The state relief agency loads pallets by hand in several hundred depots. Pallets stand wherever there is room, so a fixed wrapping machine would need a truck and a driver for every load. Staff wrap with hand film instead: they bend to the floor, reach overhead and waste film.

The agency needs a mobile pallet wrapper: a battery-powered machine that one person pushes round a standing pallet while it pays out the film and carries it up and down. Operators differ in height. Light cartons must not be crushed, and heavy loads must hold on the road. The tender asks for a middle-priced machine that depot fitters can repair with hand tools, with wearing parts sold by more than one supplier.

| Need | Target or limit |
|---|---|
| Volume | 250 a year |
| Load height | up to 2,000 mm |
| Lowest film edge | 100 mm above the floor or less (pallet deck at 144 mm) |
| Film rolls | 500 mm wide, 23 µm, cores 50 or 76 mm and 510 mm long, up to 135 mm across and 6 kg |
| Film yield | at least 1.8 m on the load from 1 m of roll |
| Film pull on the load | 30 to 50 N, set by hand |
| Walking speed | up to 1.2 m/s |
| Drives | 24 V, 270 W rated output in all |
| Wrapping time per charge | 1.2 h; mains 100 to 240 V |
| Length x width x height | 1,150 x 650 x 2,400 mm |
| Mass with film | 150 kg |
| Stability | stands at a 10° tilt, film at the top |
| Fall of the film unit | 150 mm at most if its suspension or drive fails |
| Place of use | dry halls, smooth floors, 5 to 40 °C |
| Standards | EN 415-6, ISO 13850 |

---

**Load cases.** The film must reach from 100 to 2,000 mm, so a 500 mm web needs 1,400 mm of stroke. I design for a 6 kg roll, 70 N of film pull at the top, a 300 N tug on one grip and 500 N from someone leaning on the film carriage. At 250 a year, sheet, bar and tube work pays; dies do not.

## Design decisions

1. **The carriage sinks through the base.** Standing on the 138 mm high deck, it would hold the film's edge at about 196 mm, above the pallet. So the 10 mm base plate has a slot 210 wide, open toward the load, for the 180 wide carriage tray. The thick plate also keeps weight low. It rolls on two swivel and two fixed castors with 100 mm wheels; the left rear one has a foot brake.

2. **A fixed mast of two posts.** A telescopic mast would be lower in transit, but 2,400 mm of headroom makes its extra guides needless. The posts are 50 x 50 x 2.5 tube. The front one sees 70 N x 1.66 m plus 67 N·m from the offset carriage (40 kg at about 0.17 m). At a drilled section that is 183 N·m / 5,300 mm³ = 35 MPa. Someone leaning on the lid's far end adds 145 N·m; with all of it acting across a corner of the tube, the stress is about 80 MPa, against the 235 MPa of S235.

3. **Chain, worm and counterweight.** I estimate the carriage at 34 kg, 40 with film. Guide friction adds about 110 N.
   - Without a counterweight the lift needs 392 + 110 = 502 N of the 700 N rated.
   - A 16 kg counterweight on the rear post cuts this to about 345 N. On the sprocket's 18.4 mm radius that is 6.3 N·m, against 13 N·m from the 120 W worm gearmotor.
   - The worm holds the carriage without a brake.
   - Top speed is 30 rpm x 12 teeth x 9.525 mm = 57 mm/s. A 6 s lap then climbs 340 mm and the film overlaps by 160 mm. A knob slows the lift to 30 mm/s for more overlap.

4. **The chain's pull holds back a catch.** Each chain end is pinned to a pawl. If the chain goes slack, a spring throws the pawl toward 16 mm holes in the post, 100 mm apart.

5. **A motor stretches the film.** Two rubber-coated rollers, geared 24 to 48 teeth, double the film's length; a middle gear makes them turn the same way.
   - I assume 100 N to stretch this film. The fast roller then needs 100 N x 0.024 m = 2.4 N·m, and the slow one returns half through the gears, leaving 1.2 N·m. The 150 W motor gives 2.2 N·m there.
   - Rollers turned by the film alone would cost less, but would need 1.2 / 0.024 = 50 N at the load, too much for light cartons.
   - At 550 rpm the 48 mm roller delivers 1.38 m/s.
   - The aluminium cores are 40 mm thick: 200 N at mid-span bends one by under 0.1 mm.

6. **A sprung dancer sets the pull.** The film passes an idler on a 41 mm arm. A Hall sensor reads the arm's angle and sets the motor's speed, so the film follows the walker. A hand knob moves the spring's seat by 3.5 mm, where the slots in its slide stop it: 10 mm would take the pull to 70 N, and a rear wheel may go light from about 55 N.

7. **One pair of holders for both cores.** Stepped cones 16 mm high centre either core. The upper holder lifts 32.8 mm, and clearing both ends takes 2 x 16 = 32 mm; real cores must be measured, since one 1 mm too long needs more lift. A disc-spring brake drags the roll with 1 N·m: 1 / 0.065 = 15 N of back tension on a 130 mm roll.

8. **The door threads the film.** It tips 30° outward at its foot. Three idlers on it push the film between the rollers as it shuts, and guards close the way to the gap. The dancer and exit idler are still threaded by hand.

9. **Stops that bypass the controller.** Limit switches act 8 mm before the buffers and block the drive directly. A loose plate under the carriage has 7 mm of travel, and its switch opens after about 1 mm. The stop button, door switch and low-battery cut-off drop one contactor, which stays off until the start switch is pressed.

10. **Power and cables.** Two sealed 12 V, 17 Ah batteries and a built-in charger sit under a hinged cover. Cables leave through a duct below the base. The lift motor's cable rises inside the rear post, the controls' inside the handle legs, and the carriage cable on the channel's back and through a cable chain. There are no hoses.

11. **Handle.** A 300 N tug on the left grip at its highest, 0.90 m above the deck, gives 270 N·m. In the 12 mm foot, across its holes, that is 270,000 / 3,840 = 70 MPa, perhaps twice that beside the bolts. The left grip slides 110 mm up its leg, and a key takes the push so that the clamp only holds height. The right grip is fixed.

## Making

- **Laser-cut, many also folded:** base, brackets, covers, carriage and door. Mostly S235; S355 for tray, door and grip bar, DC01 for the battery cover and the door's guards, galvanised DX51D for light unpainted sheet, C45 for the pawls. Bends are square, with relief at the corners.
- **Sawn tube and channel:** posts, handle, cable channel. S235, welded; the mast is hot-dip galvanised, so its posts stay open at the foot.
- **Turned:** pillars, tie rods, bosses, pins in free-cutting steel; lift shaft in C45; roller cores, idlers and holders in aluminium.
- **Milled:** HDPE slider guides; aluminium bearing plates, both seats bored in one set-up.
- **Hobbed and case-hardened:** three gears in 16MnCr5.
- **Moulded:** only the NBR coats, pressed oversize, then skimmed on the core's journals.
- **Sawn bar, drilled:** ballast, lid blocks, pawl lugs.
- **Coiled:** the pawl and dancer springs.
- **Etched and placed:** two driver boards of one design.
- **Bought:** gearmotors, chain, sprocket, belt, bearings, castors, batteries, charger, switches, hinges, knobs.

## Assembly and service

1. With the base on its back, fit harness, duct and castors.
2. Bolt on the mast, its foot buffer and lower limit switch.
3. Lower the counterweight over the rear post.
4. Build the carriage on a bench and lower it over the front post.
5. Fit the head with gearmotor and upper switch, then the channel stay and lift chain.
6. Fit hatch, cable chain and handle.
7. Fit electrics, batteries and cover.
8. Set the limit brackets, teach the dancer's sensor, load film.

The carriage's driver board is reached through the hatch with the carriage on the mast. The belt is tightened with the lid on.

## Check against the brief

- **Volume:** suits 250 a year. A middle price isn't shown until the parts are costed.
- **Wearing parts from several suppliers:** partly missed. Bearings, belt, chain and castors are standard, but the coated rollers and the slider guides are made to drawing. Each drawing needs two approved makers, which may cost a second rubber mould.
- **Repair with hand tools:** partly missed. Screws hold most parts, but the slider guides are closed rings: to change them, the head must come off and each slider be lifted over its post. Split guides have to be worked out.
- **Load height:** to be tested; the film's upper edge reaches 2,043 mm at the limit switch, which leaves 43 mm for the web to narrow as it stretches.
- **Lowest film edge:** to be tested; 86 mm on the roll, or 94 mm with a 50 mm core, but the web narrows as it stretches. If its edge draws in by more than 14 or 6 mm, the carriage must sink lower.
- **Film rolls:** met with a 76 mm core; a 135 mm roll clears the nearest sheet by 7 mm. With a 50 mm core the web's top edge runs 1 mm past the rollers' rubber, so the coats must reach higher.
- **Yield:** to be tested; the gears give 2.0, less slip.
- **Light cartons and heavy loads:** not shown; pull and layers have to be tried on both, the heavy ones on the road.
- **Film pull:** missed; estimated at 19 to 39 N with the knob out, 30 to 50 N with it in. With 10 mm of seat travel it would be 51 to 70 N, so the seat stops at 10 x (50 - 39) / (70 - 39) = 3.5 mm. There the arm's swing alone takes the pull from 30 to 50 N and leaves nothing to set by hand, so a softer spring with more seat travel has to be worked out and tested. It will be longer when free; whether it still goes in past the lid must be checked.
- **Walking speed:** met on the straight with full batteries, at 1.38 m/s of film. Not shown at 22 V: about 1.27 m/s, before losses in cable and driver, which must be worked out. To be tested round the pallet's corners, where the nose can swing faster than the operator walks.
- **Drives:** met, 120 + 150 W at 24 V.
- **Wrapping time:** to be tested; 6.5 A x 1.2 h = 7.8 Ah of about 12 usable. The charger takes 100 to 240 V.
- **Size:** met with the carriage door shut. Length is 1,012 mm, about 1,040 with the grip raised and its lever turned back. Width is 570, or 584 with the front castors swung out; the open door takes it to about 720 while film is loaded. Height is 2,119, or at most 2,285 to the clamp rod's knob, with the rod raised and the carriage at the top.
- **Mass:** met, 125 kg with a 4 kg roll, 127 kg with the heaviest.
- **Tilt:** to be tested; estimated at 11°. If it fails, the width limit leaves about 30 mm a side for a wider base.
- **Fall:** broken chain, about 100 mm, to be tested at speed. **Stripped worm gear: missed**, because the counterweight keeps the chain taut and the pawl stays out. An overspeed catch must lock the lift shaft within 150 / 114 = 1.3 turns; its weight at the head counts against the tilt.
- **Place of use and standards:** to be tested, once the hand traps below are mended and the stop circuit's performance level is worked out.

Weak spots, all still open:
- A rear wheel may go light from about 55 N of side pull at the top, and that can't be left to the operator. The seat's stop holds every setting to an estimated 50 N, but a test at the top must show that 5 N is margin enough, also round corners and with the film motor stopped, when the dancer can reach its stop and the spring no longer limits the pull; if not, the castors must stand wider.
- The lower slider arm closes to 40 mm over the mast foot, and no switch senses a hand there. The arm needs a trip plate like the tray's; the counterweight sinks about as low, and needs one on the mast foot beneath it that stops the carriage's climb.
- Only one grip adjusts for height; the right one needs the same slide.
- At its lowest the carriage clears the floor by 20 mm, so it must be raised before travel. Nothing prompts that; a warning must be added.

The model below doesn't yet have the shaft catch, the hand trips, the softer spring, the longer coats, the split guides, the second sliding grip or the travel warning. These, the tests and sums still open and the second makers hold up its release.

design.py (build123d, millimetres) builds the pieces and their assembly, and ends with product, the parts list, where each made piece names the folder of its shop programs. Part 1 of 6:

FILE: design.py
"""Mobile pallet wrapper with a powered pre-stretch carriage, for loads to 2 m. x runs from the nose to the handle; the load stands at +y."""
import math

from build123d import *


# Screws
CLEAR = {3: 3.4, 4: 4.5, 5: 5.5, 6: 6.6, 8: 9, 10: 11}  # ISO 273 medium
PITCH = {3: 0.5, 4: 0.7, 5: 0.8, 6: 1, 8: 1.25, 10: 1.5}
ACROSS_FLATS = {3: 5.5, 4: 7, 5: 8, 6: 10, 8: 13, 10: 16}
HEX_HEAD = {5: 3.5, 6: 4, 8: 5.3, 10: 6.4}
NUT_HEIGHT = {4: 3.2, 5: 4.7, 6: 5.2, 8: 6.8}
HEX_KEY = {3: 2, 4: 2.5, 5: 3, 6: 4, 8: 5}
END_THREAD = 16  # depth of the threads in the ends of rods and shafts
SINK = 2.24  # ISO 10642 head, in thread diameters
CLINCH_HOLE, CLINCH_BODY = {3: 4.2, 4: 5.4, 5: 6.4, 6: 8.7}, {4: (7.9, 2), 5: (8.7, 2), 6: (11, 4)}  # self-clinching nuts and standoffs

# Base and wheels
WHEEL_D, WHEEL_W, WHEEL_RIM_D = 100, 32, 80
CASTOR_H, CASTOR_TRAIL, CASTOR_T = 128, 38, 3
CASTOR_PLATE, CASTOR_HOLES = (100, 85), (80, 60)
BASE_L, BASE_T, NOSE_R, BASE_RIGHT = 800, 10, 285, 210
DECK = CASTOR_H + BASE_T
SLOT_W, SLOT_START = 210, 15
SWIVEL_X, SWIVEL_Y, SWIVEL_TURN = 166, 204, 30
REAR_X, REAR_LEFT_Y, REAR_RIGHT_Y = 746, -239, 166
DUCT_X, DUCT_Y, DUCT_DEPTH, DUCT_LIP, DUCT_T = (570, 784), (-188, 120), 26, 15, 1.5
DUCT_SCREWS = [(x, y) for x in (DUCT_X[0] - 8, DUCT_X[1] + 8) for y in (-165, 85)]

# Battery cover and what it hides
COVER_X, COVER_Y, COVER_H, COVER_R, COVER_T = (282, 764), (-285, -117), 182, 20, 1.5
COVER_GAP, COVER_SWING = 0.5, 98  # open, it lies past centre on the base
HINGE_W, HINGE_LEAF, HINGE_RISE, HINGE_HOLES = 64, 9, 13, 40
HINGE_X, HINGE_YS, HINGE_FOOT, HINGE_ARM = COVER_X[0] - HINGE_LEAF, (-157, -245), 22, 19
COVER_SCREW, COVER_TAB_T = (REAR_X + CASTOR_HOLES[0] / 2, REAR_LEFT_Y + CASTOR_HOLES[1] / 2), 4
BATTERY = (181, 77, 167)  # 12 V 17 Ah block
BATTERY_X, BATTERY_Y, TRAY_SHEET = 404, -201, 1.5
BATTERY_SCREW_X, BATTERY_SCREW_Y, PAD = 104, 18, (30, 56, 3)
BATTERY_SCREWS = [(BATTERY_X + i * BATTERY_SCREW_X, BATTERY_Y + j * BATTERY_SCREW_Y) for i in (-1, 1) for j in (-1, 1)]
PANEL_X, PANEL_Y, PANEL_T, PANEL_LIFT = (524, 750), (-280, -122), 3, 10
PANEL_TOP = DECK + PANEL_LIFT + PANEL_T
BOARD, BOARD_T, BOARD_HOLES, BOARD_LIFT = (100, 80), 1.6, (90, 70), 10
SUPPLY_PLUG, MOTOR_PLUG, INPUT_PLUG, POWER_PITCH, INPUT_PITCH, INPUT_POLES = (41, 14), (41, -14), (-42, -3.81), 5.08, 3.81, 12
MOTOR_PITCH = 7.62  # wider than the supply's, so that neither plug fits the other's socket
LIFT_BOARD_AT, CONTACTOR_AT, BUS_AT, FUSES_AT = (596, -234), (680, -240), (690, -192), [(724, -240), (570, -158)]
CONTACTOR_EARS, FUSE_EARS, FUSE_STUDS, BUS_EARS, BUS_WAYS = 56, 56, [(0, -15), (-8, 15), (8, 15)], 76, range(-25, 26, 10)
CONTACTOR_STUD_Y, CONTACTOR_TAB_Y = 8, (-7, -17)  # the tabs of the coil and of the holding contact
CHARGER, CHARGER_AT, CHARGER_FEET, PLUG_WINDOW = (120, 52, 40), (699, -154), 80, (36, 30)  # its inlet faces a window in the cover's rear wall
PANEL_SCREWS = [(PANEL_X[0] + 9, PANEL_Y[0] + 9), (PANEL_X[0] + 9, PANEL_Y[1] - 9), (PANEL_X[1] - 9, PANEL_Y[0] + 9), (PANEL_X[1] - 9, BUS_AT[1])]
FEED_HOLE, FEED_D = (612, -160), 32

# Mast
POST, POST_WALL, POST_R, POST_TOP = 50, 2.5, 5, 2001
FRONT_X, REAR_POST_X = 505, 675
MAST_X = (FRONT_X + REAR_POST_X) / 2
FOOT_T = 6
FOOT_TOP = DECK + FOOT_T
FOOT_BOLTS = [(486, -50), (MAST_X, -50), (690, -50), (540, 72), (MAST_X, 106), (690, 47)]
RACK_D, RACK_PITCH, RACK_FIRST, RACK_COUNT = 16, 100, 206, 18
CAP_T, CAP_BOLT, POST_CABLE_Y, POST_CABLE_D = 8, 13, 11, 12
CHANNEL_X, CHANNEL_Y, CHANNEL_T, CHANNEL_SLOTS, CHANNEL_SLOT_W = (636, 700), (68, 112), 2, [(216, 276), (1950, 1966)], 12
CHANNEL_MID = sum(CHANNEL_Y) / 2
CHANNEL_HOLE, MAST_HOLE_D = (672, CHANNEL_MID), 28
# The cables rise in clips on the channel's back, so that the cable chain has its inside to itself
CLIP_W, CLIP_T, CLIP_REACH, CLIP_END, CLIP_HOLE, CLIP_Y = 10, 1.2, 8, 5, 4.4, 105  # nylon P-clips
LOOM_CLIP_Z, LEAD_CLIP_Z, GRIP_CLIP_Z, INLET_Z, INLET_D, TRIM = range(340, 1341, 250), range(1600, 1901, 150), 1440, 1545, 20, (1, 3)
LOOM_D, CARRIAGE_CABLE_D, LIMIT_LEAD_D = 10, 8, 3
HEAD_T = 8
HEAD_TOP = POST_TOP + HEAD_T
STAY_T, STAY_SCREWS, STAY_SCREW_Z = 3, (REAR_POST_X - 12, REAR_POST_X + 12), POST_TOP - 11
STOP_Z, STOP_X = 1972, 36
BUFFER, BUFFER_X = (25, 40), FRONT_X + 46

# Microswitches V3 with a roller lever: the roller travels 2.9 and switches at 1.7
SWITCH, SWITCH_HOLES, SWITCH_PLUNGER, SWITCH_TAB = (27.8, 15.9, 10.3), [(-11.1, 5.15), (11.1, -5.15)], (6.3, 10.75), (8, 0.5, 4.8)
SWITCH_HINGE, SWITCH_LEVER, SWITCH_ROLLER, SWITCH_TILT, SWITCH_SWING = (-11.5, 8.2), (25, 3.6), 4.8, 6.9, 6.8
SWITCH_PRESS = 6.1  # the lever's swing on a cam or striker, 2.6 at the roller
SWITCH_COMMON_X = -9  # the common tab, on the case's underside
ROLLER_AT = Vector(SWITCH_HINGE) + Vector(SWITCH_LEVER).rotate(Axis.Z, SWITCH_TILT - SWITCH_PRESS)
SWITCH_REACH = ROLLER_AT.Y + SWITCH_ROLLER / 2
# The limit switches stand beside the carriage's way, and a cam rod on its slider runs past them: they switch 8 before the buffers
CAM_D, CAM_TIP, CAM_OUT, CAM_Y, CAM_RISE, CAM_RAMP, CAM_OVERRUN, CAM_SCREW_Z = 12, 3, 5, 52, 16, 30, 6, (-90, -264)
CAM_CONE = (CAM_D - CAM_TIP) / 2 / math.tan(math.radians(CAM_RAMP))
LIMIT_TURN = 40  # the rollers press toward the post's axis, so the slider's play in turning does not change their stroke
LIMIT_Y, LIMIT_SHEET, LIMIT_BRACKET_X, LIMIT_SETTING = SWITCH[2] / 2, 3, (8, 38), 1.5  # from the cam's axis
LIMIT_SCREWS, FOOT_LIMIT_SCREWS = ([(sum(LIMIT_BRACKET_X) / 2 + x, y) for x in (-7, 7)] for y in (-52, 19))

# Lift drive: size 30 worm gearbox, feet 54 x 44, bore 14
GEARBOX_Y, GEARBOX_FOOT, GEARBOX_FEET, WORM_CENTRES, HOLLOW_L = -60, 40, (54, 44), 30, 63
SPROCKET_Z = HEAD_TOP + GEARBOX_FOOT
LIFT_MOTOR_D, LIFT_MOTOR_X = 80, (46, 146, 172)
CHAIN_PITCH, CHAIN_ROLLER, CHAIN_PLATE, SPROCKET_TEETH, SPROCKET_T = 9.525, 6.35, 8.2, 12, 5.3  # ISO 606, 06B-1
SPROCKET_L, SPACER_D = 25, 24
SPACER_L = SPROCKET_T / 2 - GEARBOX_Y - HOLLOW_L / 2 - SPROCKET_L
CHAIN_R = round(CHAIN_PITCH / 2 / math.sin(math.pi / SPROCKET_TEETH), 1)
SHAFT_D, SHAFT_L, SHAFT_HEAD, LIFT_KEY, LIFT_KEYS, LIFT_KEYWAY = 14, 112, 4, (5, 20), (14, 62), 3  # keys DIN 6885 A
COLLAR_SEAT = SPROCKET_T / 2 - GEARBOX_Y + HOLLOW_L / 2
COLLAR_DEPTH = round(SHAFT_L - COLLAR_SEAT + 1)
GUARD_W, GUARD_H, GUARD_Y, GUARD_SHEET, GUARD_SCREW = 56, 72, (-27, 18), 1.5, (16, 32)

# Sliders: z = 0 is the top of the lid, the chain hangs at +x
SLIDER, SLIDER_H, SHELL_T, WALL_T, LID_T, GUIDE_RIM = 120, 315, 2, 5, 4, 8
GUIDE_T = 12  # the lower guide reaches into the shell
SHELL_FOOT, GUIDE_FOOT = LID_T + GUIDE_RIM - SLIDER_H, LID_T - SLIDER_H
WALL_X = SLIDER / 2 - WALL_T
GUIDE_PLAY, TIE_D, TIE_AT = 0.4, 12, 48
TIE_L, TIE_END_D, GUIDE_HOLE = SLIDER_H - 2 * LID_T, 10, 10.2  # the rods' ends pass through the guides, so that the bolts draw steel on steel
BALLAST_SLEEVE = (6.4, TIE_END_D, GUIDE_T + 1)
FRONT_TOP, REAR_TOP = 1088, 1383
LIFT_UP, LIFT_DOWN = STOP_Z - FRONT_TOP, STOP_Z - REAR_TOP
ANCHOR = (MAST_X - FRONT_X - CHAIN_R, -20)
CHAIN_LINKS = round((2 * (SPROCKET_Z - ANCHOR[1]) - FRONT_TOP - REAR_TOP) / CHAIN_PITCH + SPROCKET_TEETH / 2)  # odd, for a connecting link at each end
PAWL_T, PAWL_PIVOT, PAWL_SWING, PAWL_NOSE_Z, PAWL_CLEAR, PAWL_SPRING_Z, PAWL_BACK = 5, (42, -48), 10, -86, 2, -76, 43
LUG, LUG_GAP, LUG_SCREW_Y, LUG_SCREW_Z = (25, 15, 30), 3, 11.5, (-39, -57)
PAWL_PIN, PAWL_BORE, CHAIN_PIN_HOLE, PAWL_SPRING_SEAT = 8, 8.3, 3.4, (10, 2)
PAWL_SPRING = dict(wire=1, outer=9.5, active_coils=5, free_length=22, fitted_length=14)
OUTER_BALLAST, OUTER_BALLAST_TOP, COUNTERBORE = (25, 100, 240), -57, (10, 10)
OUTER_BALLAST_SCREWS = [(y, z) for y in (-30, 30) for z in (-90, -264)]
INNER_BALLAST, INNER_BALLAST_Y, INNER_BALLAST_X = (70, 20, 280), 44, 14

# Carriage: the origin lies on the roll's axis at the tray's rim; x runs toward the film's exit, y toward the door
ROLL_X, ROLL_Y, CARRIAGE_TURN, CARRIAGE_Z = 241, -23, 45, 620
TRAY_X, TRAY_W, TRAY_H, TRAY_T = (60, 342), 180, 33, 3
BODY_X, BACK, BODY_T, BODY_RETURN = (76, 334), -80, 2, -38
TOP_Z, TOP_T = 595, 5
TOP = TOP_Z + TOP_T
TAB_X, TAB_W, TAB_H, TAB_HOLE = (121, 285), 32, 52, 37
ARM_Z = (FRONT_TOP - SLIDER_H - CARRIAGE_Z, FRONT_TOP - LID_T - CARRIAGE_Z)
HATCH_X, HATCH_T, WINDOW_X, WINDOW_Z = (141, 265), 1.5, (156, 250), (48, 540)
HATCH_Z, BACK_PANEL_Z = (38, 148), (149, 590)  # the hatch lies below the slider, so it comes off on the mast
HATCH_SCREWS, BACK_PANEL_SCREWS, LID_BLOCK_SCREWS = ([(x, z) for x in (148, 258) for z in heights] for heights in ((66, 136), (166, 316), (568,)))
LID_BLOCK, LID_BLOCK_H, BODY_GAP = 16, 34, 0.5  # two blocks tie the lid to the body, against the belt's pull
PILLARS, PILLAR_D = [(92, -64), (320, -52), (140, -34)], 12
SCREEN_T, SCREEN_Y, SCREEN_END, SCREEN_Z = 1.5, -8, 305, (35, 591)
SCREEN_SCREWS_NEAR, SCREEN_SCREWS_FAR = [(-58, 160), (-58, 460)], [(319, 140), (319, 440)]
HOLDER_BRACKET_SCREWS, HOLDER_BRACKET_SCREW_Z = (-66, 66), 17
TRIP_HANGERS, TRIP_T, TRIP_TRAVEL, TRIP_SHOULDER = [(108, -66), (290, -64), (74, 48), (296, 22)], 1.5, 7, 10  # the plate is the carriage's lowest piece
TRIP_HANGER_L, TRIP_HOLE = TRAY_H - TRIP_SHOULDER + TRIP_TRAVEL, 5.6
TRIP_SWITCH, TRIP_LUG_T = (183, -14, 19), 3  # amid the hangers, so that a push on any edge trips it
STRIKER_W, STRIKER_T, STRIKER_Y, STRIKER_SCREW, STRIKER_SHIFT = 22, 3, (-52, -31), (6, -45), 15  # it holds the switch down until the plate rises by 1
STRIKER_X = round(TRIP_SWITCH[0] + ROLLER_AT.X)
TRAY_CABLE_HOLE, TRAY_CABLE_D = (262, -50), 20

# Pre-stretch: the film lies on the door's side of both rollers, so a middle gear makes them turn the same way, at 1 to 2
MODULE, SLOW_TEETH, MIDDLE_TEETH, FAST_TEETH, GEAR_W, GEAR_Z, BACKLASH = 1.5, 48, 18, 24, 10, 6, 0.12
CENTRES = MODULE * (SLOW_TEETH + 2 * MIDDLE_TEETH + FAST_TEETH) / 2
SLOW_X, ROLLER_Y = 131, 24
FAST_X, MID_X, MIDDLE_GEAR_X = SLOW_X + CENTRES, SLOW_X + CENTRES / 2, SLOW_X + MODULE * (SLOW_TEETH + MIDDLE_TEETH) / 2
GEAR_PIN = (8, 12, 11)  # ISO 7379 shoulder, its length, thread
ROLLER_D, CORE_D, ROLLER_Z, SLEEVE_SHORT = 48, 40, (38, 560), 6
JOURNAL_D, COLLAR_D, PULLEY_SEAT, CORE_Z = 12, 16, 14, (GEAR_Z + 0.3, TOP_Z - 2.5)
GEAR_KEY, GEAR_KEYWAY, GEAR_KEY_Z, GEAR_THREAD = (4, 10), (2.5, 1.8), GEAR_Z + GEAR_W / 2, 11
B6000, B6001, RACEWAY = (10, 26, 8, 15.1), (12, 28, 8, 17.1), 0.5  # bore, outside, width, inner ring; the depth of its groove
TIGHT_SEAT = B6000[1] - 0.01  # M7, for outer rings that turn
BEARING_PLATE, POCKET_DEPTH, POCKET_BORE, BEARING_SCREWS = (125, 44, 12), 8.2, 24, [(-16, -14), (16, 14)]
DOWEL, DOWEL_OUT, DOWEL_HOLE, BEARING_DOWELS = (4, 10), 3, 4.1, [(-57, 15), (57, -15)]
LOWER_BEARING_Z, UPPER_BEARING_Z = TRAY_H - TRAY_T - POCKET_DEPTH, TOP_Z - B6001[2] - 2  # the lower bearings locate the rollers, the upper ones float
BELT_PITCH, BELT_W, MOTOR_TEETH, PULLEY_TEETH, BELT_CENTRES, PULLEY_Z = 5, 9, 22, 32, 69.55, 562  # HTD 5M, 275 long
PULLEY_KEY, PULLEY_KEYWAY, PULLEY_KEY_Z = (5, 12), (3, 2.3), PULLEY_Z + 11
BELT_GUARD, BELT_GUARD_AT, BELT_GUARD_SCREW = (132, 10, 15), (196, 57.5), 55  # it closes the gap over the door
MOTOR_Y = -43.5
MOTOR_X = round(FAST_X + math.sqrt(BELT_CENTRES ** 2 - (ROLLER_Y - MOTOR_Y) ** 2), 1)
BELT_ANGLE = math.degrees(math.atan2(MOTOR_Y - ROLLER_Y, MOTOR_X - FAST_X))
FILM_MOTOR, FILM_MOTOR_PCD, SHELF_Z, SHELF_T = (60, 180), 42, 556, 3
BELT_TAKE_UP, KEY_HOLE, JACK_TAB, JACK_TAB_T, JACK_RISE = 2, 8, (12, 10, 15), 3, 10  # a jack screw draws the motor back; its screws are reached through the lid
FILM_BOARD_AT = (203, 100)  # under the slider, where the hatch gives a clear way to it
IDLER_D, IDLER_WALL, PIN_COLLAR, IDLER_Z, ARM_T = 30, 3, 4, (40, 567), 3
DOOR_IDLERS = [(MID_X + k * CENTRES, 14) for k in (-1, 0, 1)]  # the outer ones leave the film a slot of 7 at the screen
SHELF_FINGER, NIP_GUARD_T, NIP_GUARD_Y = 8, 1.5, DOOR_IDLERS[0][1] + IDLER_D / 2 + 3  # guards close the way between those idlers and the door
EXIT_IDLER, DANCER_PIVOT, DANCER_ARM, DANCER_SWING = (324, 12), (279, 58), 41, 20
DANCER_IDLER = (DANCER_PIVOT[0] + DANCER_ARM, DANCER_PIVOT[1])
DANCER_Z, DANCER_SHOULDERS, DANCER_D, BUSH_D, SENSOR_EARS = (28, TOP), (TRAY_H + 1, TOP_Z - 1.5), 12, 10, 17
MAGNET, CARRIER, CARRIER_POCKET, CARRIER_SPIGOT = (2, 6, 3), (7.8, 6), 6.2, (4, 7)  # brass centres the magnet and keeps it off the steel shaft
SEAT, SEAT_L, SEAT_POCKET, SEAT_DEPTH, SEAT_X, SEAT_Y = 20, 24, (TOP - IDLER_Z[1] - ARM_T) / 2, 4, 298, -12
DANCER_SPRING = dict(wire=2.4, outer=15.5, active_coils=13, free_length=64, fitted_length=58)  # 11.6 N/mm: the film's tension is 19 to 39 N with the knob out, 30 to 50 with it in
DANCER_STOP_D, DANCER_STOP_PLAY = 8.5, 0.5  # a screw's head runs in a slot of the lid
SLIDE_W, SLIDE_T, SLIDE_Y, SLIDE_TRAVEL, SLIDE_GUIDE_Y = 28, 4, (-61, 33), 3.5, (-32, 26)  # more travel would take the film's tension past 50 N
SLIDE_SHOULDER, SLIDE_SHIM = 5, 0.5  # they leave the slide 0.5 of play
TENSION_Z, TENSION_NUT, TENSION_NUT_Y, TENSION_STUD = TOP + 12, (26, 10, 20), -70.5, 25
DOOR_X, DOOR_Y, DOOR_Z, DOOR_T, DOOR_RETURN = (62, 302), 80, (36, 580), 3, 15
DOOR_SWING, DOOR_HINGES, DOOR_PIN, DOOR_HINGE_FOOT, DOOR_HINGE_ARM = 30, (90, 274), (87.5, 50), (10, 21), (64, 77)
DOOR_HINGE_W, DOOR_HINGE_T = 32, 5
DOOR_BARS, DOOR_BAR_SCREWS, DOOR_BAR_W, DOOR_BAR_T = (92, 282), (545, 560), 16, 4
LATCH_AT, LATCH_EARS, LATCH_TRAVEL, LATCH_PIN_Z = (MID_X + 20, 69), 11, 7, 522
LATCH_D, LATCH_BEVEL = 10, 30  # the bevel starts under the lid's edge, so the door shuts by a push
DOOR_SWITCH = (DOOR_BARS[0] - ROLLER_AT.X, DOOR_Y - SWITCH_REACH)  # the door's bar stops on the lid's edge
GLAND_AT, GLAND_SCREW, GLAND_THREAD, GLAND_SHEET = (185, -42), 20, (16, 1.5), 2

# Film roll: 500 wide on a 76 core, whose ends stand out; the holders also take a 50 core.
FILM_D, FILM_W, FILM_CORE, FILM_CORE_D, FILM_CORE_L = 130, 500, 76, 88, 510
FILM_Z = ROLLER_Z[0] + 4  # the core's lower end; the film runs on the rubber, clear of the door's shelf
SMALL_CORE, HOLDER_D, HOLDER_T, HOLDER_NOSE, HOLDER_CONE = 50, 88, 10, 16, (5.2, 7.5)  # each cone centres a core that is set down 5 aside
RIB_COUNT, RIB_W, RIB_H, RIB_BITE, RIB_ROOT, RIB_R = 4, 1, 4, 1, 2, 2.2  # the lower holder's ribs bite into the card and carry 3 N m, 2 in a 50 core
RIB_TIERS = [(FILM_CORE, 0), (SMALL_CORE, HOLDER_NOSE / 2)]
BRAKE_POCKET, BRAKE_Z, BRAKE_LINING, BRAKE_WASHER, PIN_FLATS = 34, 3, (21, 33, 2), (32, 2), 8.6
DISC_SPRING, DISC_FITTED, DISC_COUNT = (20, 10.2, 0.5), 0.8, 4  # DIN 2093 C 20, 1.15 high when free; 225 N as fitted
DISC_Z = BRAKE_Z + BRAKE_LINING[2] + BRAKE_WASHER[1]
PIN_TOP, PIN_SHOULDER = DISC_Z + DISC_COUNT * DISC_FITTED, FILM_Z - B6000[2] - TRAY_T
ROD_D, ROD_Z, BOSS_D, BOSS_H, BOSS_SCREW = 12, (FILM_Z + FILM_CORE_L + HOLDER_T - 2, 730), 30, 26, 10.5
CLAMP_TRAVEL = TOP_Z - 2.2 - FILM_Z - FILM_CORE_L - B6000[2]  # up to the heads of the boss screws, which enter the holder's back

# Cable chain, 26 wide and 20 deep
DRAG_W, DRAG_H, DRAG_LINK, DRAG_Y = 26, 20, 30, 86
DRAG_X = (534, CHANNEL_X[1] - CHANNEL_T - DRAG_H / 2)
DRAG_R, DRAG_LOOP_Z, DRAG_LEG = (DRAG_X[1] - DRAG_X[0]) / 2, 752, 60
DRAG_FIXED_Z, DRAG_MOVING_Z, DRAG_END, DRAG_SCREWS = 1400, CARRIAGE_Z + TOP - 12, 60, (-8, -22)
DRAG_WALL = 2.5

# Handle: z runs up the legs
HANDLE_X, HANDLE_LEAN, HANDLE_L, LEG, LEG_R, LEG_Y = 768, 15, 838, 50, 6, 90
LEG_WALL, CROSS_WALL, CROSS_R = 4, 2, 4  # the legs' wall is a third of the foot that they are welded to; brace and bridge are lighter
HANDLE_W = 2 * LEG_Y + LEG
HANDLE_BOLTS, HANDLE_HOLE_D = [(772, -44), (772, 44)], 22
HANDLE_FOOT_T, HANDLE_TOE = 12, 30  # thick, since its two bolts lie on the line that it bends about
LEG_START = (HANDLE_FOOT_T - FOOT_T) / math.cos(math.radians(HANDLE_LEAN))
BRACE_Z, BRACE_H, BRIDGE_H = 300, 130, 40
GRIP_Z, GRIP_TUBE, GRIP_WALL, GRIP_D, GRIP_L, GRIP_SPAN = 814, 25, 2, 32, 115, 490
GRIP_BAR, GRIP_BAR_Z, GRIP_TRAVEL, LEVER_Z, GUIDE_PIN_Z = (40, 6), (592, 836), 110, 745, 604
GRIP_TUBE_L = (GRIP_SPAN - HANDLE_W) / 2 - GRIP_BAR[1] - 3
BRIDGE_CAP_T, LEVER_BUSH, GUIDE_SLOT, GUIDE_SLOT_W = 3, (14, 12), (GUIDE_PIN_Z + 0.5, GUIDE_PIN_Z + GRIP_TRAVEL - 0.5), 7  # the slot's ends stop the grip
GRIP_KEY, GRIP_KEY_Z, GROOVE = (14, 3), (LEVER_Z - 14, LEVER_Z + 44), (14.3, 3.2)  # a key on the leg runs in the bar's back and takes the push
GROOVE_Z = (GRIP_KEY_Z[0] - GRIP_TRAVEL - 1, GRIP_KEY_Z[1] + 1)
BARB, BUSH_ROOM = 0.4, 1  # a snap-in bush catches in one plate, and has room in the others
STOP_BUTTON_Y, ROCKER_Y, MAIN_SWITCH_Y, LAMP_Y, ROCKER_CUT, MAIN_SWITCH_CUT = -88, 88, -30, 20, (22.2, 30.4), (13, 19.4)
ROCKER_RIM, MAIN_SWITCH_RIM, GAUGE_RIM = (25, 32, 2.2), (15, 21, 2), (27, 39, 2.5)
ROCKER_DEPTH, MAIN_SWITCH_DEPTH, GAUGE_DEPTH, ROCKER_TABS, MAIN_SWITCH_TABS = (17, 26), (12.5, 20), 24, (-10, 0, 10), (0, 7)  # to the case's back and to the tabs' ends
WINDOW_R, RELIEF_D, RELIEF_IN = 2.2, 3.2, 1.1  # a hole in each corner of a milled cut-out, under the rim, lets the square case in
LAMP_HOLE, VENT_D = 8.2, 5
SPEED_KNOB_Y, SPEED_KNOB_HOLE, START_Y, GAUGE_Y, GAUGE_CUT = -56, 10.2, -5, 48, (24, 36)
CUTTER_Z, CUTTER_H, CUTTER_OUT, CUTTER_T = 200, 110, 62, 2
CUTTER_NOTCH, BLADE_SCREWS = (40, 62), [(24, 56), (56, 56)]

X, Y, Z = Vector(1, 0, 0), Vector(0, 1, 0), Vector(0, 0, 1)
CUT = Mode.SUBTRACT
FRONT_SLIDER = Pos(FRONT_X, 0, FRONT_TOP)
REAR_SLIDER = Pos(REAR_POST_X, 0, REAR_TOP) * Rot(0, 0, 180)
CARRIAGE = Pos(ROLL_X, ROLL_Y, CARRIAGE_Z) * Rot(0, 0, CARRIAGE_TURN)
HANDLE = Pos(HANDLE_X, 0, FOOT_TOP) * Rot(0, HANDLE_LEAN, 0)
GEARBOX = Pos(MAST_X, GEARBOX_Y, SPROCKET_Z)
SWIVELS = [Pos(SWIVEL_X, side * SWIVEL_Y, CASTOR_H) for side in (-1, 1)]
SWIVEL_PLATES = [place * Rot(0, 0, side * SWIVEL_TURN) for place, side in zip(SWIVELS, (-1, 1))]
REAR_CASTORS = [Pos(REAR_X, y, CASTOR_H) for y in (REAR_LEFT_Y, REAR_RIGHT_Y)]
CASTOR_BOLTS = [(place * Pos(k * CASTOR_HOLES[0] / 2, k * side * CASTOR_HOLES[1] / 2)).position
                for pair in (SWIVEL_PLATES, REAR_CASTORS) for place, side in zip(pair, (-1, 1)) for k in (-1, 1)]
TIES = [(i * TIE_AT, j * TIE_AT) for i in (-1, 1) for j in (-1, 1)]
BALLAST_BOLTS = [(i * INNER_BALLAST_X, j * INNER_BALLAST_Y) for j in (-1, 1) for i in (-1, 1)]
CAP_BOLTS = [(x + k * CAP_BOLT, 0) for x in (FRONT_X, REAR_POST_X) for k in (-1, 1)]
GEARBOX_BOLTS = [(i * GEARBOX_FEET[0] / 2, j * GEARBOX_FEET[1] / 2) for i in (-1, 1) for j in (-1, 1)]
BOARD_SCREWS = [(i * BOARD_HOLES[0] / 2, j * BOARD_HOLES[1] / 2) for i in (-1, 1) for j in (-1, 1)]
MOTOR_SCREWS = [Vector(MOTOR_X, MOTOR_Y) + X.rotate(Axis.Z, BELT_ANGLE + 90 * k) * (FILM_MOTOR_PCD / 2) for k in range(4)]  # the first is the rear one
MOTOR_THREADS = [p - Vector(MOTOR_X, MOTOR_Y) for p in MOTOR_SCREWS]
JACK_SCREW = (MOTOR_SCREWS[0].X, SHELF_Z + SHELF_T + JACK_RISE)
LID_BLOCKS = [(x, BACK + BODY_T + LID_BLOCK / 2) for x, _ in LID_BLOCK_SCREWS]
CHARGER_SCREWS = [(CHARGER_AT[0] + k * CHARGER_FEET / 2, CHARGER_AT[1]) for k in (-1, 1)]
PANEL_FIXINGS = [(BUS_AT[0] + k * BUS_EARS / 2, BUS_AT[1]) for k in (-1, 1)] + [
    (x, y + k * ears / 2) for (x, y), ears in zip((CONTACTOR_AT, *FUSES_AT), (CONTACTOR_EARS, FUSE_EARS, FUSE_EARS)) for k in (-1, 1)]
GLAND = Pos((CARRIAGE * Pos(*GLAND_AT, TOP)).position)
GLAND_SCREWS = [(CARRIAGE.inverse() * GLAND * Pos(k * GLAND_SCREW, 0)).position for k in (-1, 1)]
DANCER_STOPS = [Vector(DANCER_PIVOT) + X.rotate(Axis.Z, angle) * (SEAT_X - DANCER_PIVOT[0]) for angle in (0, -DANCER_SWING)]
LIMITS = Pos(FRONT_X + SLIDER / 2 + CAM_OUT, CAM_Y) * Rot(0, 0, LIMIT_TURN)
LIMIT_X, LIMIT_INSET = CAM_D / 2 + SWITCH_REACH, round(CAM_CONE + CAM_OVERRUN + ROLLER_AT.X)
LIMIT_SWITCHES = [Location(Plane((LIMIT_X, 0, end - k * LIMIT_INSET), x_dir=Z * k, z_dir=-Y * k)) * Pos(0, 0, -SWITCH[2] / 2)  # the cam comes from the hinge's side
                  for end, k in ((STOP_Z + CAM_RISE, 1), (FOOT_TOP + BUFFER[1], -1))]
DOOR_SWITCH_PLACE = Pos(*DOOR_SWITCH, TOP_Z - SWITCH[2])
TRIP_SWITCH_PLACE = Location(Plane(TRIP_SWITCH, x_dir=X, z_dir=-Y))
STRIKER_SCREWS = [(STRIKER_X + k * STRIKER_SCREW[0], STRIKER_SCREW[1]) for k in (-1, 1)]
CLIP_SCREWS = [*[(CLIP_Y, z) for z in (*LOOM_CLIP_Z, *LEAD_CLIP_Z)], (DRAG_Y + CARRIAGE_CABLE_D / 2 + CLIP_REACH, GRIP_CLIP_Z)]
PANEL_WINDOWS = [(-w / 2, w / 2, -y - l / 2, -y + l / 2) for (w, l), y in ((MAIN_SWITCH_CUT, MAIN_SWITCH_Y), (MAIN_SWITCH_CUT, START_Y), (GAUGE_CUT, GAUGE_Y), (ROCKER_CUT, ROCKER_Y))]
RELIEFS = [(x, BRIDGE_H / 2, z) for x0, x1, z0, z1 in PANEL_WINDOWS for x in (x0 + RELIEF_IN, x1 - RELIEF_IN) for z in (z0 + RELIEF_IN, z1 - RELIEF_IN)]
FILM_BOARD = Location(Plane((FILM_BOARD_AT[0], SCREEN_Y, FILM_BOARD_AT[1]), x_dir=Z, z_dir=-Y))
BEARING_FIXINGS, DOWEL_HOLES = ([(MID_X + x, ROLLER_Y + y) for x, y in spots] for spots in (BEARING_SCREWS, BEARING_DOWELS))
BELT_GUARD_SCREWS = [(BELT_GUARD_AT[0] + k * BELT_GUARD_SCREW, BELT_GUARD_AT[1]) for k in (-1, 1)]


def block(x0, x1, y0, y1, z0, z1, mode=Mode.ADD):
    with Locations(((x0 + x1) / 2, (y0 + y1) / 2, (z0 + z1) / 2)):
        Box(abs(x1 - x0), abs(y1 - y0), abs(z1 - z0), mode=mode)


def rod(d, start, way, length, mode=Mode.ADD):
    with Locations(Plane(start, z_dir=way)):
        Cylinder(d / 2, length, align=(Align.CENTER, Align.CENTER, Align.MIN), mode=mode)


def drill(d, mouths, way, depth):
    for mouth in mouths:
        rod(d, mouth, way, depth, CUT)


def pierce(d, spots):
    """Holes right through, along z."""
    with Locations(*[tuple(spot)[:2] for spot in spots]):
        Cylinder(d / 2, 2 * POST_TOP, mode=CUT)


def tap_blind(d, mouths, way, depth):
    drill(d, mouths, way, depth)
    core, deep = round(d - PITCH[d] + 0.01, 1), depth + 3 * PITCH[d]
    drill(core, mouths, way, deep)
    for mouth in mouths:
        with Locations(Plane(mouth, z_dir=way).offset(deep)):
            Cone(core / 2, 0, 0.3 * core, align=(Align.CENTER, Align.CENTER, Align.MIN), mode=CUT)


def countersink(d, mouths, way, depth):
    drill(CLEAR[d], mouths, way, depth)
    for mouth in mouths:
        with Locations(Plane(mouth, z_dir=way)):
            Cone(SINK * d / 2, CLEAR[d] / 2, (SINK * d - CLEAR[d]) / 2, align=(Align.CENTER, Align.CENTER, Align.MIN), mode=CUT)


def outline(corners, plane=Plane.XY, r=0):
    """A face through corners (x, y) or (x, y, radius); r rounds those that name no radius."""
    points = [corner[:2] for corner in corners]
    if sum(a[0] * b[1] - b[0] * a[1] for a, b in zip(points, points[1:] + points[:1])) < 0:
        points.reverse()
    with BuildSketch(mode=Mode.PRIVATE) as face:
        Polygon(*points, align=None)
        for x, y, *own in corners:
            if radius := own[0] if own else r:
                fillet(face.vertices().sort_by_distance((x, y, 0))[0], radius)
    return plane * face.sketch


def rectangle(x0, x1, y0, y1, r=0, plane=Plane.XY):
    return outline([(x0, y0), (x1, y0), (x1, y1), (x0, y1)], plane, r)


def slot(a, b, width, plane=Plane.XY):
    middle, run = (Vector(a) + Vector(b)) / 2, Vector(b) - Vector(a)
    with BuildSketch(mode=Mode.PRIVATE) as face:
        with Locations(middle):
            SlotCenterToCenter(run.length, width, rotation=math.degrees(math.atan2(run.Y, run.X)))
    return plane * face.sketch


def folded(points, t, plane, r=None):
    """The section of a sheet folded at right angles: one face runs through the points, the metal lies to their left."""
    r, points = r or t, [Vector(p) for p in points]
    ways = [(b - a).normalized() for a, b in zip(points, points[1:])]
    lefts = [Z.cross(way) * t for way in ways]
    near, far = [(*points[0],)[:2]], [(*(points[0] + lefts[0]),)[:2]]
    for k, point in enumerate(points[1:-1]):
        outside = ways[k].cross(ways[k + 1]).Z > 0
        across = point + lefts[k] + lefts[k + 1]
        near.append((point.X, point.Y, r + t * outside))
        far.append((across.X, across.Y, r + t * (not outside)))
    return outline([*near, (*points[-1],)[:2], (*(points[-1] + lefts[-1]),)[:2], *far[::-1]], plane)


def flange(a, b, z, t, height):
    """A flange on the flat that lies from z to z + t: its outer face stands on a to b, the flat lies to the left; a negative height folds it down."""
    run = Vector(b) - Vector(a)
    plane = Plane((*a, z), x_dir=Z.cross(run.normalized()), z_dir=run)
    extrude(folded([(0, height), (0, 0), (3 * t, 0)] if height > 0 else [(3 * t, t), (0, t), (0, t + height)], t, plane), run.length)


def turned(section):
    revolve(outline(section, Plane.XZ), Axis.Z)


def square_tube(w, h, wall, r, z0, z1):
    extrude(rectangle(-w / 2, w / 2, -h / 2, h / 2, r, Plane.XY.offset(z0)), z1 - z0)
    extrude(rectangle(wall - w / 2, w / 2 - wall, wall - h / 2, h / 2 - wall, r - wall, Plane.XY.offset(z0)), z1 - z0, mode=CUT)


def hexagon(flats, start, way, length, mode=Mode.ADD):
    extrude(Face(Plane(start, z_dir=way) * Wire.make_polygon([(X * (flats / math.sqrt(3))).rotate(Axis.Z, 60 * k) for k in range(6)])), length, dir=way, mode=mode)


def level(z):
    return Plane.XY.offset(z)


def across(y):
    """The x-z plane at y; it looks toward -y."""
    return Plane.XZ.offset(-y)


def facing(point, way):
    """The place of a screw whose head looks that way."""
    return Location(Plane(point, z_dir=way))


def spot(place, *point):
    return (place * Pos(*point)).position


def switch_holes(place, z=0):
    return [spot(place, x, y, z) for x, y in SWITCH_HOLES]


# ---------------------------------------------------------------- base

def make_base_plate():
    mouth = (ROLL_X + BASE_RIGHT - ROLL_Y + SLOT_W / 2 * math.sqrt(2), BASE_RIGHT)
    tip = (ROLL_X + NOSE_R - ROLL_Y - SLOT_W / 2 * math.sqrt(2), NOSE_R)
    throat = [spot(CARRIAGE, SLOT_START - SLOT_W / 2 * math.cos(a), SLOT_W / 2 * math.sin(a), -CARRIAGE_Z) for a in (-math.pi / 2, 0, math.pi / 2)]
    with BuildPart() as base:
        with BuildSketch(level(CASTOR_H)) as plan:
            with BuildLine():
                ThreePointArc((NOSE_R, NOSE_R), (0, 0), (NOSE_R, -NOSE_R))
                Polyline((NOSE_R, -NOSE_R), (BASE_L, -NOSE_R), (BASE_L, BASE_RIGHT), mouth, throat[0])
                ThreePointArc(*throat)
                Polyline(throat[2], tip, (NOSE_R, NOSE_R))
            make_face()
            fillet([v for v in plan.vertices() if v.X > NOSE_R + 100], 5)
        extrude(amount=BASE_T, dir=Z)
        pierce(8, [*CASTOR_BOLTS, COVER_SCREW])
        pierce(10, FOOT_BOLTS + HANDLE_BOLTS)
        pierce(6, [(BUFFER_X, 0), *BATTERY_SCREWS, *[(HINGE_X - HINGE_FOOT, y + k * HINGE_HOLES / 2) for y in HINGE_YS for k in (-1, 1)]])
        pierce(5, [*DUCT_SCREWS, *PANEL_SCREWS])
        pierce(FEED_D, [FEED_HOLE])  # cable ways into the duct
        pierce(MAST_HOLE_D, [(REAR_POST_X, 0), CHANNEL_HOLE])
        pierce(HANDLE_HOLE_D, [(HANDLE_X, -LEG_Y), (HANDLE_X, LEG_Y)])
    return base.part


def make_cable_duct():
    (x0, x1), (y0, y1), t, floor = DUCT_X, DUCT_Y, DUCT_T, -DUCT_DEPTH
    with BuildPart() as duct:
        hat = [(x0 - DUCT_LIP, -t), (x0, -t), (x0, floor), (x1, floor), (x1, -t), (x1 + DUCT_LIP, -t)]
        extrude(folded(hat, t, across(y1 - 3 * t)), y1 - y0 - 6 * t)
        flange((x0 + 3 * t, y0), (x1 - 3 * t, y0), floor, t, DUCT_DEPTH - 1)
        flange((x1 - 3 * t, y1), (x0 + 3 * t, y1), floor, t, DUCT_DEPTH - 1)
        pierce(CLEAR[5], DUCT_SCREWS)
    return duct.part


def castor_plate():
    extrude(rectangle(*[k * size / 2 for size in CASTOR_PLATE for k in (-1, 1)], 8), -CASTOR_T)
    with GridLocations(*CASTOR_HOLES, 2, 2):
        Hole(CLEAR[8] / 2)


def castor_axle(x):
    z = WHEEL_D / 2 - CASTOR_H
    rod(10, (x, -24, z), Y, 48)
    for side in (-1, 1):
        hexagon(15, (x, side * 22.5, z), Y * side, 6)


def cheek_ribs(corners):
    """The stiffening panel that is pressed out of each cheek."""
    for side in (-1, 1):
        extrude(outline(corners, across(side * 22.5), 5), 1.5, dir=Y * side, taper=40)


def make_swivel_plate():
    with BuildPart() as plate:
        castor_plate()
        turned([(0, -CASTOR_T), (30, -CASTOR_T), (30, -8), (6, -8), (6, -16.2), (9, -16.2), (8, -19), (0, -19)])  # upper race and king pin
    return plate.part


def make_swivel_fork():
    z = WHEEL_D / 2 - CASTOR_H
    with BuildPart() as fork:
        turned([(6.1, -8.2), (31, -8.2), (33, -13), (33, -16), (6.1, -16)])
        for y in (-20, 22.5):
            extrude(outline([(-24, -15), (24, -15), (CASTOR_TRAIL + 14, z - 13, 10), (CASTOR_TRAIL - 16, z - 13, 10), (-8, -45, 30)], across(y)), 2.5)
        cheek_ribs([(4, -21), (22, -21), (CASTOR_TRAIL + 2, z + 12), (CASTOR_TRAIL - 16, z + 12)])
        castor_axle(CASTOR_TRAIL)
    return fork.part


def make_fixed_bracket():
    z = WHEEL_D / 2 - CASTOR_H
    with BuildPart() as bracket:
        castor_plate()
        for y in (-20, 22.5):
            extrude(outline([(-48, -1), (48, -1), (48, -36, 8), (16, z - 17, 10), (-16, z - 17, 10), (-48, -36, 8)], across(y)), 2.5)
        drill(17, [(i * CASTOR_HOLES[0] / 2, j * CASTOR_HOLES[1] / 2, -CASTOR_T) for i in (-1, 1) for j in (-1, 1)], -Z, 45)
        cheek_ribs([(-20, -10), (20, -10), (15, z + 12), (-15, z + 12)])
        castor_axle(0)
        rod(6, (24, -21, -13), Y, 42)  # pin for the brake pedal
    return bracket.part


def make_brake_pedal():
    with BuildPart() as pedal:
        extrude(outline([(18, -7, 3), (64, -7, 4), (72, -26), (80, -58), (75, -59), (66, -28), (58, -13), (44, -19), (44, -37), (40, -37), (34, -20), (18, -19, 3)], across(17)), 34)
        drill(6.2, [(24, -20, -13)], Y, 40)
    return pedal.part


def make_wheel_centre():
    rim, half = WHEEL_RIM_D / 2, WHEEL_W / 2
    with BuildPart() as centre:
        side = [(5.1, 19.8), (12, 19.8), (14, 5), (rim - 7, 5), (rim - 5, half), (rim, half), (rim, 4), (rim + 2, 4)]
        turned([*side, *[(r, -z) for r, z in side[::-1]]])
        with PolarLocations(rim - 16, 6):
            Hole(6)
    return centre.part


def make_wheel_tread():
    with BuildPart() as tread:
        turned([(WHEEL_RIM_D / 2, -WHEEL_W / 2), (WHEEL_D / 2, -WHEEL_W / 2, 6), (WHEEL_D / 2, WHEEL_W / 2, 6), (WHEEL_RIM_D / 2, WHEEL_W / 2),
                *[(WHEEL_RIM_D / 2 + rib, z) for rib, z in ((0, 4), (2, 4), (2, -4), (0, -4))]])
    return tread.part


# ---------------------------------------------------------------- battery cover and electrics

def make_cover_wrap():
    (x0, x1), (w, h), inlet = COVER_X, PLUG_WINDOW, (CHARGER_AT[1], PANEL_TOP - DECK + CHARGER[2] / 2)
    with BuildPart() as wrap:
        section = folded([(x1, COVER_GAP), (x1, COVER_H), (x0, COVER_H), (x0, COVER_GAP)], COVER_T, across(COVER_Y[1] - COVER_T), COVER_R - COVER_T)
        extrude(section, COVER_Y[1] - COVER_Y[0] - 2 * COVER_T)
        drill(CLEAR[6], [(x0, y + k * HINGE_HOLES / 2, HINGE_RISE + HINGE_ARM) for y in HINGE_YS for k in (-1, 1)], X, COVER_T)
        extrude(rectangle(inlet[0] - w / 2, inlet[0] + w / 2, inlet[1] - h / 2, inlet[1] + h / 2, 4, Plane.YZ.offset(x1)), -COVER_T, mode=CUT)  # for the mains cord's connector
    return wrap.part


def make_cover_side():
    x0, x1 = COVER_X
    with BuildPart() as side:
        extrude(outline([(x0, COVER_GAP), (x1, COVER_GAP), (x1, COVER_H, COVER_R), (x0, COVER_H, COVER_R)]), COVER_T)
    return side.part


def make_cover_tab():
    back = COVER_X[1] - COVER_SCREW[0]
    with BuildPart() as tab:
        extrude(outline([(back, -24), (13, -24, 6), (13, 24, 6), (back, 24)]), COVER_TAB_T)
        pierce(CLEAR[8], [(0, 0)])
    return tab.part


def make_thumb_screw():
    with BuildPart() as screw:
        turned([(0, -COVER_TAB_T - 8), (4, -COVER_TAB_T - 8), (4, 0), (8, 0), (8, 12), (12, 12, 1), (12, 20, 2), (0, 20)])
    return screw.part


def make_cover_hinge_foot():
    half, top = HINGE_W / 2, HINGE_LEAF - HINGE_RISE
    with BuildPart() as foot:
        extrude(outline([(-34, -half, 6), (6, -half), (6, half), (-34, half, 6)], level(-HINGE_RISE)), HINGE_LEAF)
        rod(16, (0, -half, 0), Y, HINGE_W)
        for y in (-19, 6):
            block(-11, 9, y, y + 13, -HINGE_RISE + 2, 9, CUT)
        rod(6, (0, -half, 0), Y, HINGE_W)
        countersink(6, [(-HINGE_FOOT, k * HINGE_HOLES / 2, top) for k in (-1, 1)], -Z, HINGE_LEAF)
    return foot.part


def make_cover_hinge_leaf():
    half = HINGE_W / 2
    with BuildPart() as leaf:
        extrude(outline([(-half, 8.5), (half, 8.5), (half, 27, 4), (-half, 27, 4)], Plane.YZ), HINGE_LEAF)
        for y in (-18.8, 6.2):
            rod(16, (0, y, 0), Y, 12.6)
            block(0, HINGE_LEAF, y, y + 12.6, 0, 9)
        drill(6.2, [(0, -half, 0)], Y, HINGE_W)
        countersink(6, [(0, k * HINGE_HOLES / 2, HINGE_ARM) for k in (-1, 1)], X, HINGE_LEAF)
    return leaf.part

def make_battery():
    (l, w, h) = BATTERY
    with BuildPart() as battery:
        extrude(rectangle(-l / 2, l / 2, -w / 2, w / 2, 3), h)
        for side in (-1, 1):
            block(side * (l / 2 - 24), side * l / 2, -w / 2, 24 - w / 2, h - 14, h, CUT)
            block(side * (l / 2 - 18), side * (l / 2 - 6), 11 - w / 2, 13 - w / 2, h - 14, h - 2)  # terminal
            drill(5.5, [(side * (l / 2 - 12), -w / 2, h - 7)], Y, 20)
    return battery.part


def make_battery_tray():
    t, half, end = TRAY_SHEET, BATTERY[1] + 0.5 + TRAY_SHEET, BATTERY_SCREW_X + 10
    with BuildPart() as tray:
        extrude(folded([(-half, 25), (-half, 0), (half, 0), (half, 25)], t, Plane.YZ.offset(-end)), 2 * end)
        with GridLocations(2 * BATTERY_SCREW_X, 2 * BATTERY_SCREW_Y, 2, 2):
            Hole(CLEAR[6] / 2)
    return tray.part


def make_battery_strap():
    t, half, end, h = TRAY_SHEET, BATTERY[0] / 2 + 0.3, BATTERY_SCREW_X + 10, BATTERY[2] + PAD[2] - 1
    with BuildPart() as strap:
        extrude(folded([(half - 40, h), (half, h), (half, 0), (end, 0)], t, across(30)), 60)
        pierce(CLEAR[6], [(BATTERY_SCREW_X, k * BATTERY_SCREW_Y) for k in (-1, 1)])
    return strap.part


def make_battery_pad():
    (l, w, t), x = PAD, BATTERY[0] / 2 - 5
    with BuildPart() as pad:
        block(x - l, x, -w / 2, w / 2, BATTERY[2] - 1, BATTERY[2] - 1 + t)  # it is squeezed by a third
    return pad.part


def make_electrical_plate():
    with BuildPart() as plate:
        extrude(rectangle(*PANEL_X, *PANEL_Y, 5), PANEL_T)
        pierce(CLEAR[5], PANEL_SCREWS)
        pierce(CLINCH_HOLE[3], [(LIFT_BOARD_AT[0] + x, LIFT_BOARD_AT[1] + y) for x, y in BOARD_SCREWS])
        pierce(CLINCH_HOLE[4], PANEL_FIXINGS)
        pierce(CLEAR[4], CHARGER_SCREWS)
        pierce(FEED_D - 2, [FEED_HOLE])
    return plate.part


def make_driver_board():
    with BuildPart() as board:
        extrude(rectangle(-BOARD[0] / 2, BOARD[0] / 2, -BOARD[1] / 2, BOARD[1] / 2), BOARD_T)
        pierce(3.2, BOARD_SCREWS)
    return board.part


def make_charger():
    l, w, h = CHARGER
    with BuildPart() as charger:
        extrude(rectangle(-l / 2, l / 2, -w / 2, w / 2, 4), h)
        drill(4, [(k * CHARGER_FEET / 2, 0, 0) for k in (-1, 1)], Z, 7)
        inlet = [(-12.25, -8.25), (12.25, -8.25), (12.25, 3.25), (7.25, 8.25), (-7.25, 8.25), (-12.25, 3.25)]  # IEC 60320 C18
        extrude(outline(inlet, Plane.YZ.offset(l / 2).shift_origin((l / 2, 0, h / 2)), 2), -17, mode=CUT)
        for y in (-7, 7):
            block(l / 2 - 17, l / 2 - 5, y - 1, y + 1, h / 2 - 4, h / 2)
        for x in range(-40, 30, 8):
            block(x, x + 3, -18, 18, h - 2, h, CUT)
    return charger.part


def make_contactor():
    with BuildPart() as contactor:
        extrude(rectangle(-20, 20, -21, 21, 3), 46)
        extrude(slot((0, -CONTACTOR_EARS / 2), (0, CONTACTOR_EARS / 2), 14), 2)
        pierce(CLEAR[4], [(0, k * CONTACTOR_EARS / 2) for k in (-1, 1)])
        for k in (-1, 1):
            rod(6, (10 * k, CONTACTOR_STUD_Y, 46), Z, 10)
            for y in CONTACTOR_TAB_Y:
                block(10 * k - 3, 10 * k + 3, y - 0.4, y + 0.4, 46, 54)
    return contactor.part


def make_bus_bar():
    with BuildPart() as bar:
        extrude(rectangle(BUS_WAYS[0] - 6, BUS_WAYS[-1] + 6, -7, 7, 2), 12)
        extrude(slot((-BUS_EARS / 2, 0), (BUS_EARS / 2, 0), 12), 2)
        pierce(CLEAR[4], [(k * BUS_EARS / 2, 0) for k in (-1, 1)])
        for x in BUS_WAYS:
            rod(7, (x, 0, 12), Z, 3)
    return bar.part


def make_fuse_holder():
    with BuildPart() as holder:
        extrude(rectangle(-16, 16, -22, 22, 3), 18)
        extrude(slot((0, -FUSE_EARS / 2), (0, FUSE_EARS / 2), 12), 2)
        pierce(CLEAR[4], [(0, k * FUSE_EARS / 2) for k in (-1, 1)])
        for x, _ in FUSE_STUDS[1:]:
            block(x - 3, x + 3, -9, 9, 18, 24)
        for stud in FUSE_STUDS:
            rod(5, (*stud, 18), Z, 10)
    return holder.part


def grommet(hole, sheet):
    r, lip = hole / 2, 0.6 * hole
    with BuildPart() as ring:
        turned([(r - 3, -2), (lip, -2), (lip, 0), (r, 0), (r, sheet), (lip, sheet), (lip, sheet + 2), (r - 3, sheet + 2)])
    return ring.part


def make_channel_grommet():
    """The channel's outer face lies on z = 0."""
    r, bore, lip, t = INLET_D / 2, 7.5, 12.5, CHANNEL_T
    with BuildPart() as ring:
        turned([(bore, 2, 0.4), (lip, 2, 0.8), (lip, 0, 0.8), (r, 0), (r, -t), (lip, -t, 0.8), (lip, -t - 2, 0.8), (bore, -t - 2, 0.4)])
    return ring.part


def edge_trim(ends):
    """It lines a slot of the channel, whose outer face lies on z = 0."""
    (t, lip), a, b = TRIM, (ends[0], 0), (ends[1], 0)
    with BuildPart() as trim:
        extrude(slot(a, b, CHANNEL_SLOT_W), CHANNEL_T)
        for z in (-t, CHANNEL_T):
            extrude(slot(a, b, CHANNEL_SLOT_W + 2 * lip, level(z)), t)
        extrude(slot(a, b, CHANNEL_SLOT_W - 2 * t, level(-t)), CHANNEL_T + 2 * t, mode=CUT)
    return trim.part


def cable_clip(d):
    """A P-clip, drawn shut: the screw stands at the origin, and the cable runs along y."""
    loop = (d / 2 + CLIP_REACH, -CLIP_W / 2, d / 2 + CLIP_T)
    with BuildPart() as clip:
        extrude(outline([(-CLIP_END, -CLIP_W / 2, 4), (loop[0], -CLIP_W / 2), (loop[0], CLIP_W / 2), (-CLIP_END, CLIP_W / 2, 4)]), 2 * CLIP_T)
        rod(d + 2 * CLIP_T, loop, Y, CLIP_W)
        drill(d, [loop], Y, CLIP_W)
        pierce(CLIP_HOLE, [(0, 0)])
    return clip.part


# ---------------------------------------------------------------- mast and lift drive

def make_mast_foot():
    with BuildPart() as foot:
        extrude(outline([(468, -66), (708, -66), (708, 130), (552, 130), (468, 46)], r=5), FOOT_T)
        pierce(CLEAR[10], FOOT_BOLTS)
        pierce(CLEAR[6], [(BUFFER_X, 0)])
        pierce(4, [spot(LIMITS, *p) for p in FOOT_LIMIT_SCREWS])
        pierce(MAST_HOLE_D + 2 * BUSH_ROOM, [(FRONT_X, 0), (REAR_POST_X, 0), CHANNEL_HOLE])
    return foot.part


def make_post():
    with BuildPart() as post:
        square_tube(POST, POST, POST_WALL, POST_R, 0, POST_TOP - FOOT_TOP)
        drill(RACK_D, [(POST / 2, 0, RACK_FIRST + k * RACK_PITCH - FOOT_TOP) for k in range(RACK_COUNT)], -X, POST_WALL)  # rack of the fall arrest
    return post.part


def make_post_cap():
    half = POST / 2 - POST_WALL
    with BuildPart() as cap:
        extrude(rectangle(-half, half, -half, half, 3), CAP_T)
        pierce(8, [(-CAP_BOLT, 0), (CAP_BOLT, 0)])
        pierce(POST_CABLE_D, [(0, POST_CABLE_Y)])
    return cap.part
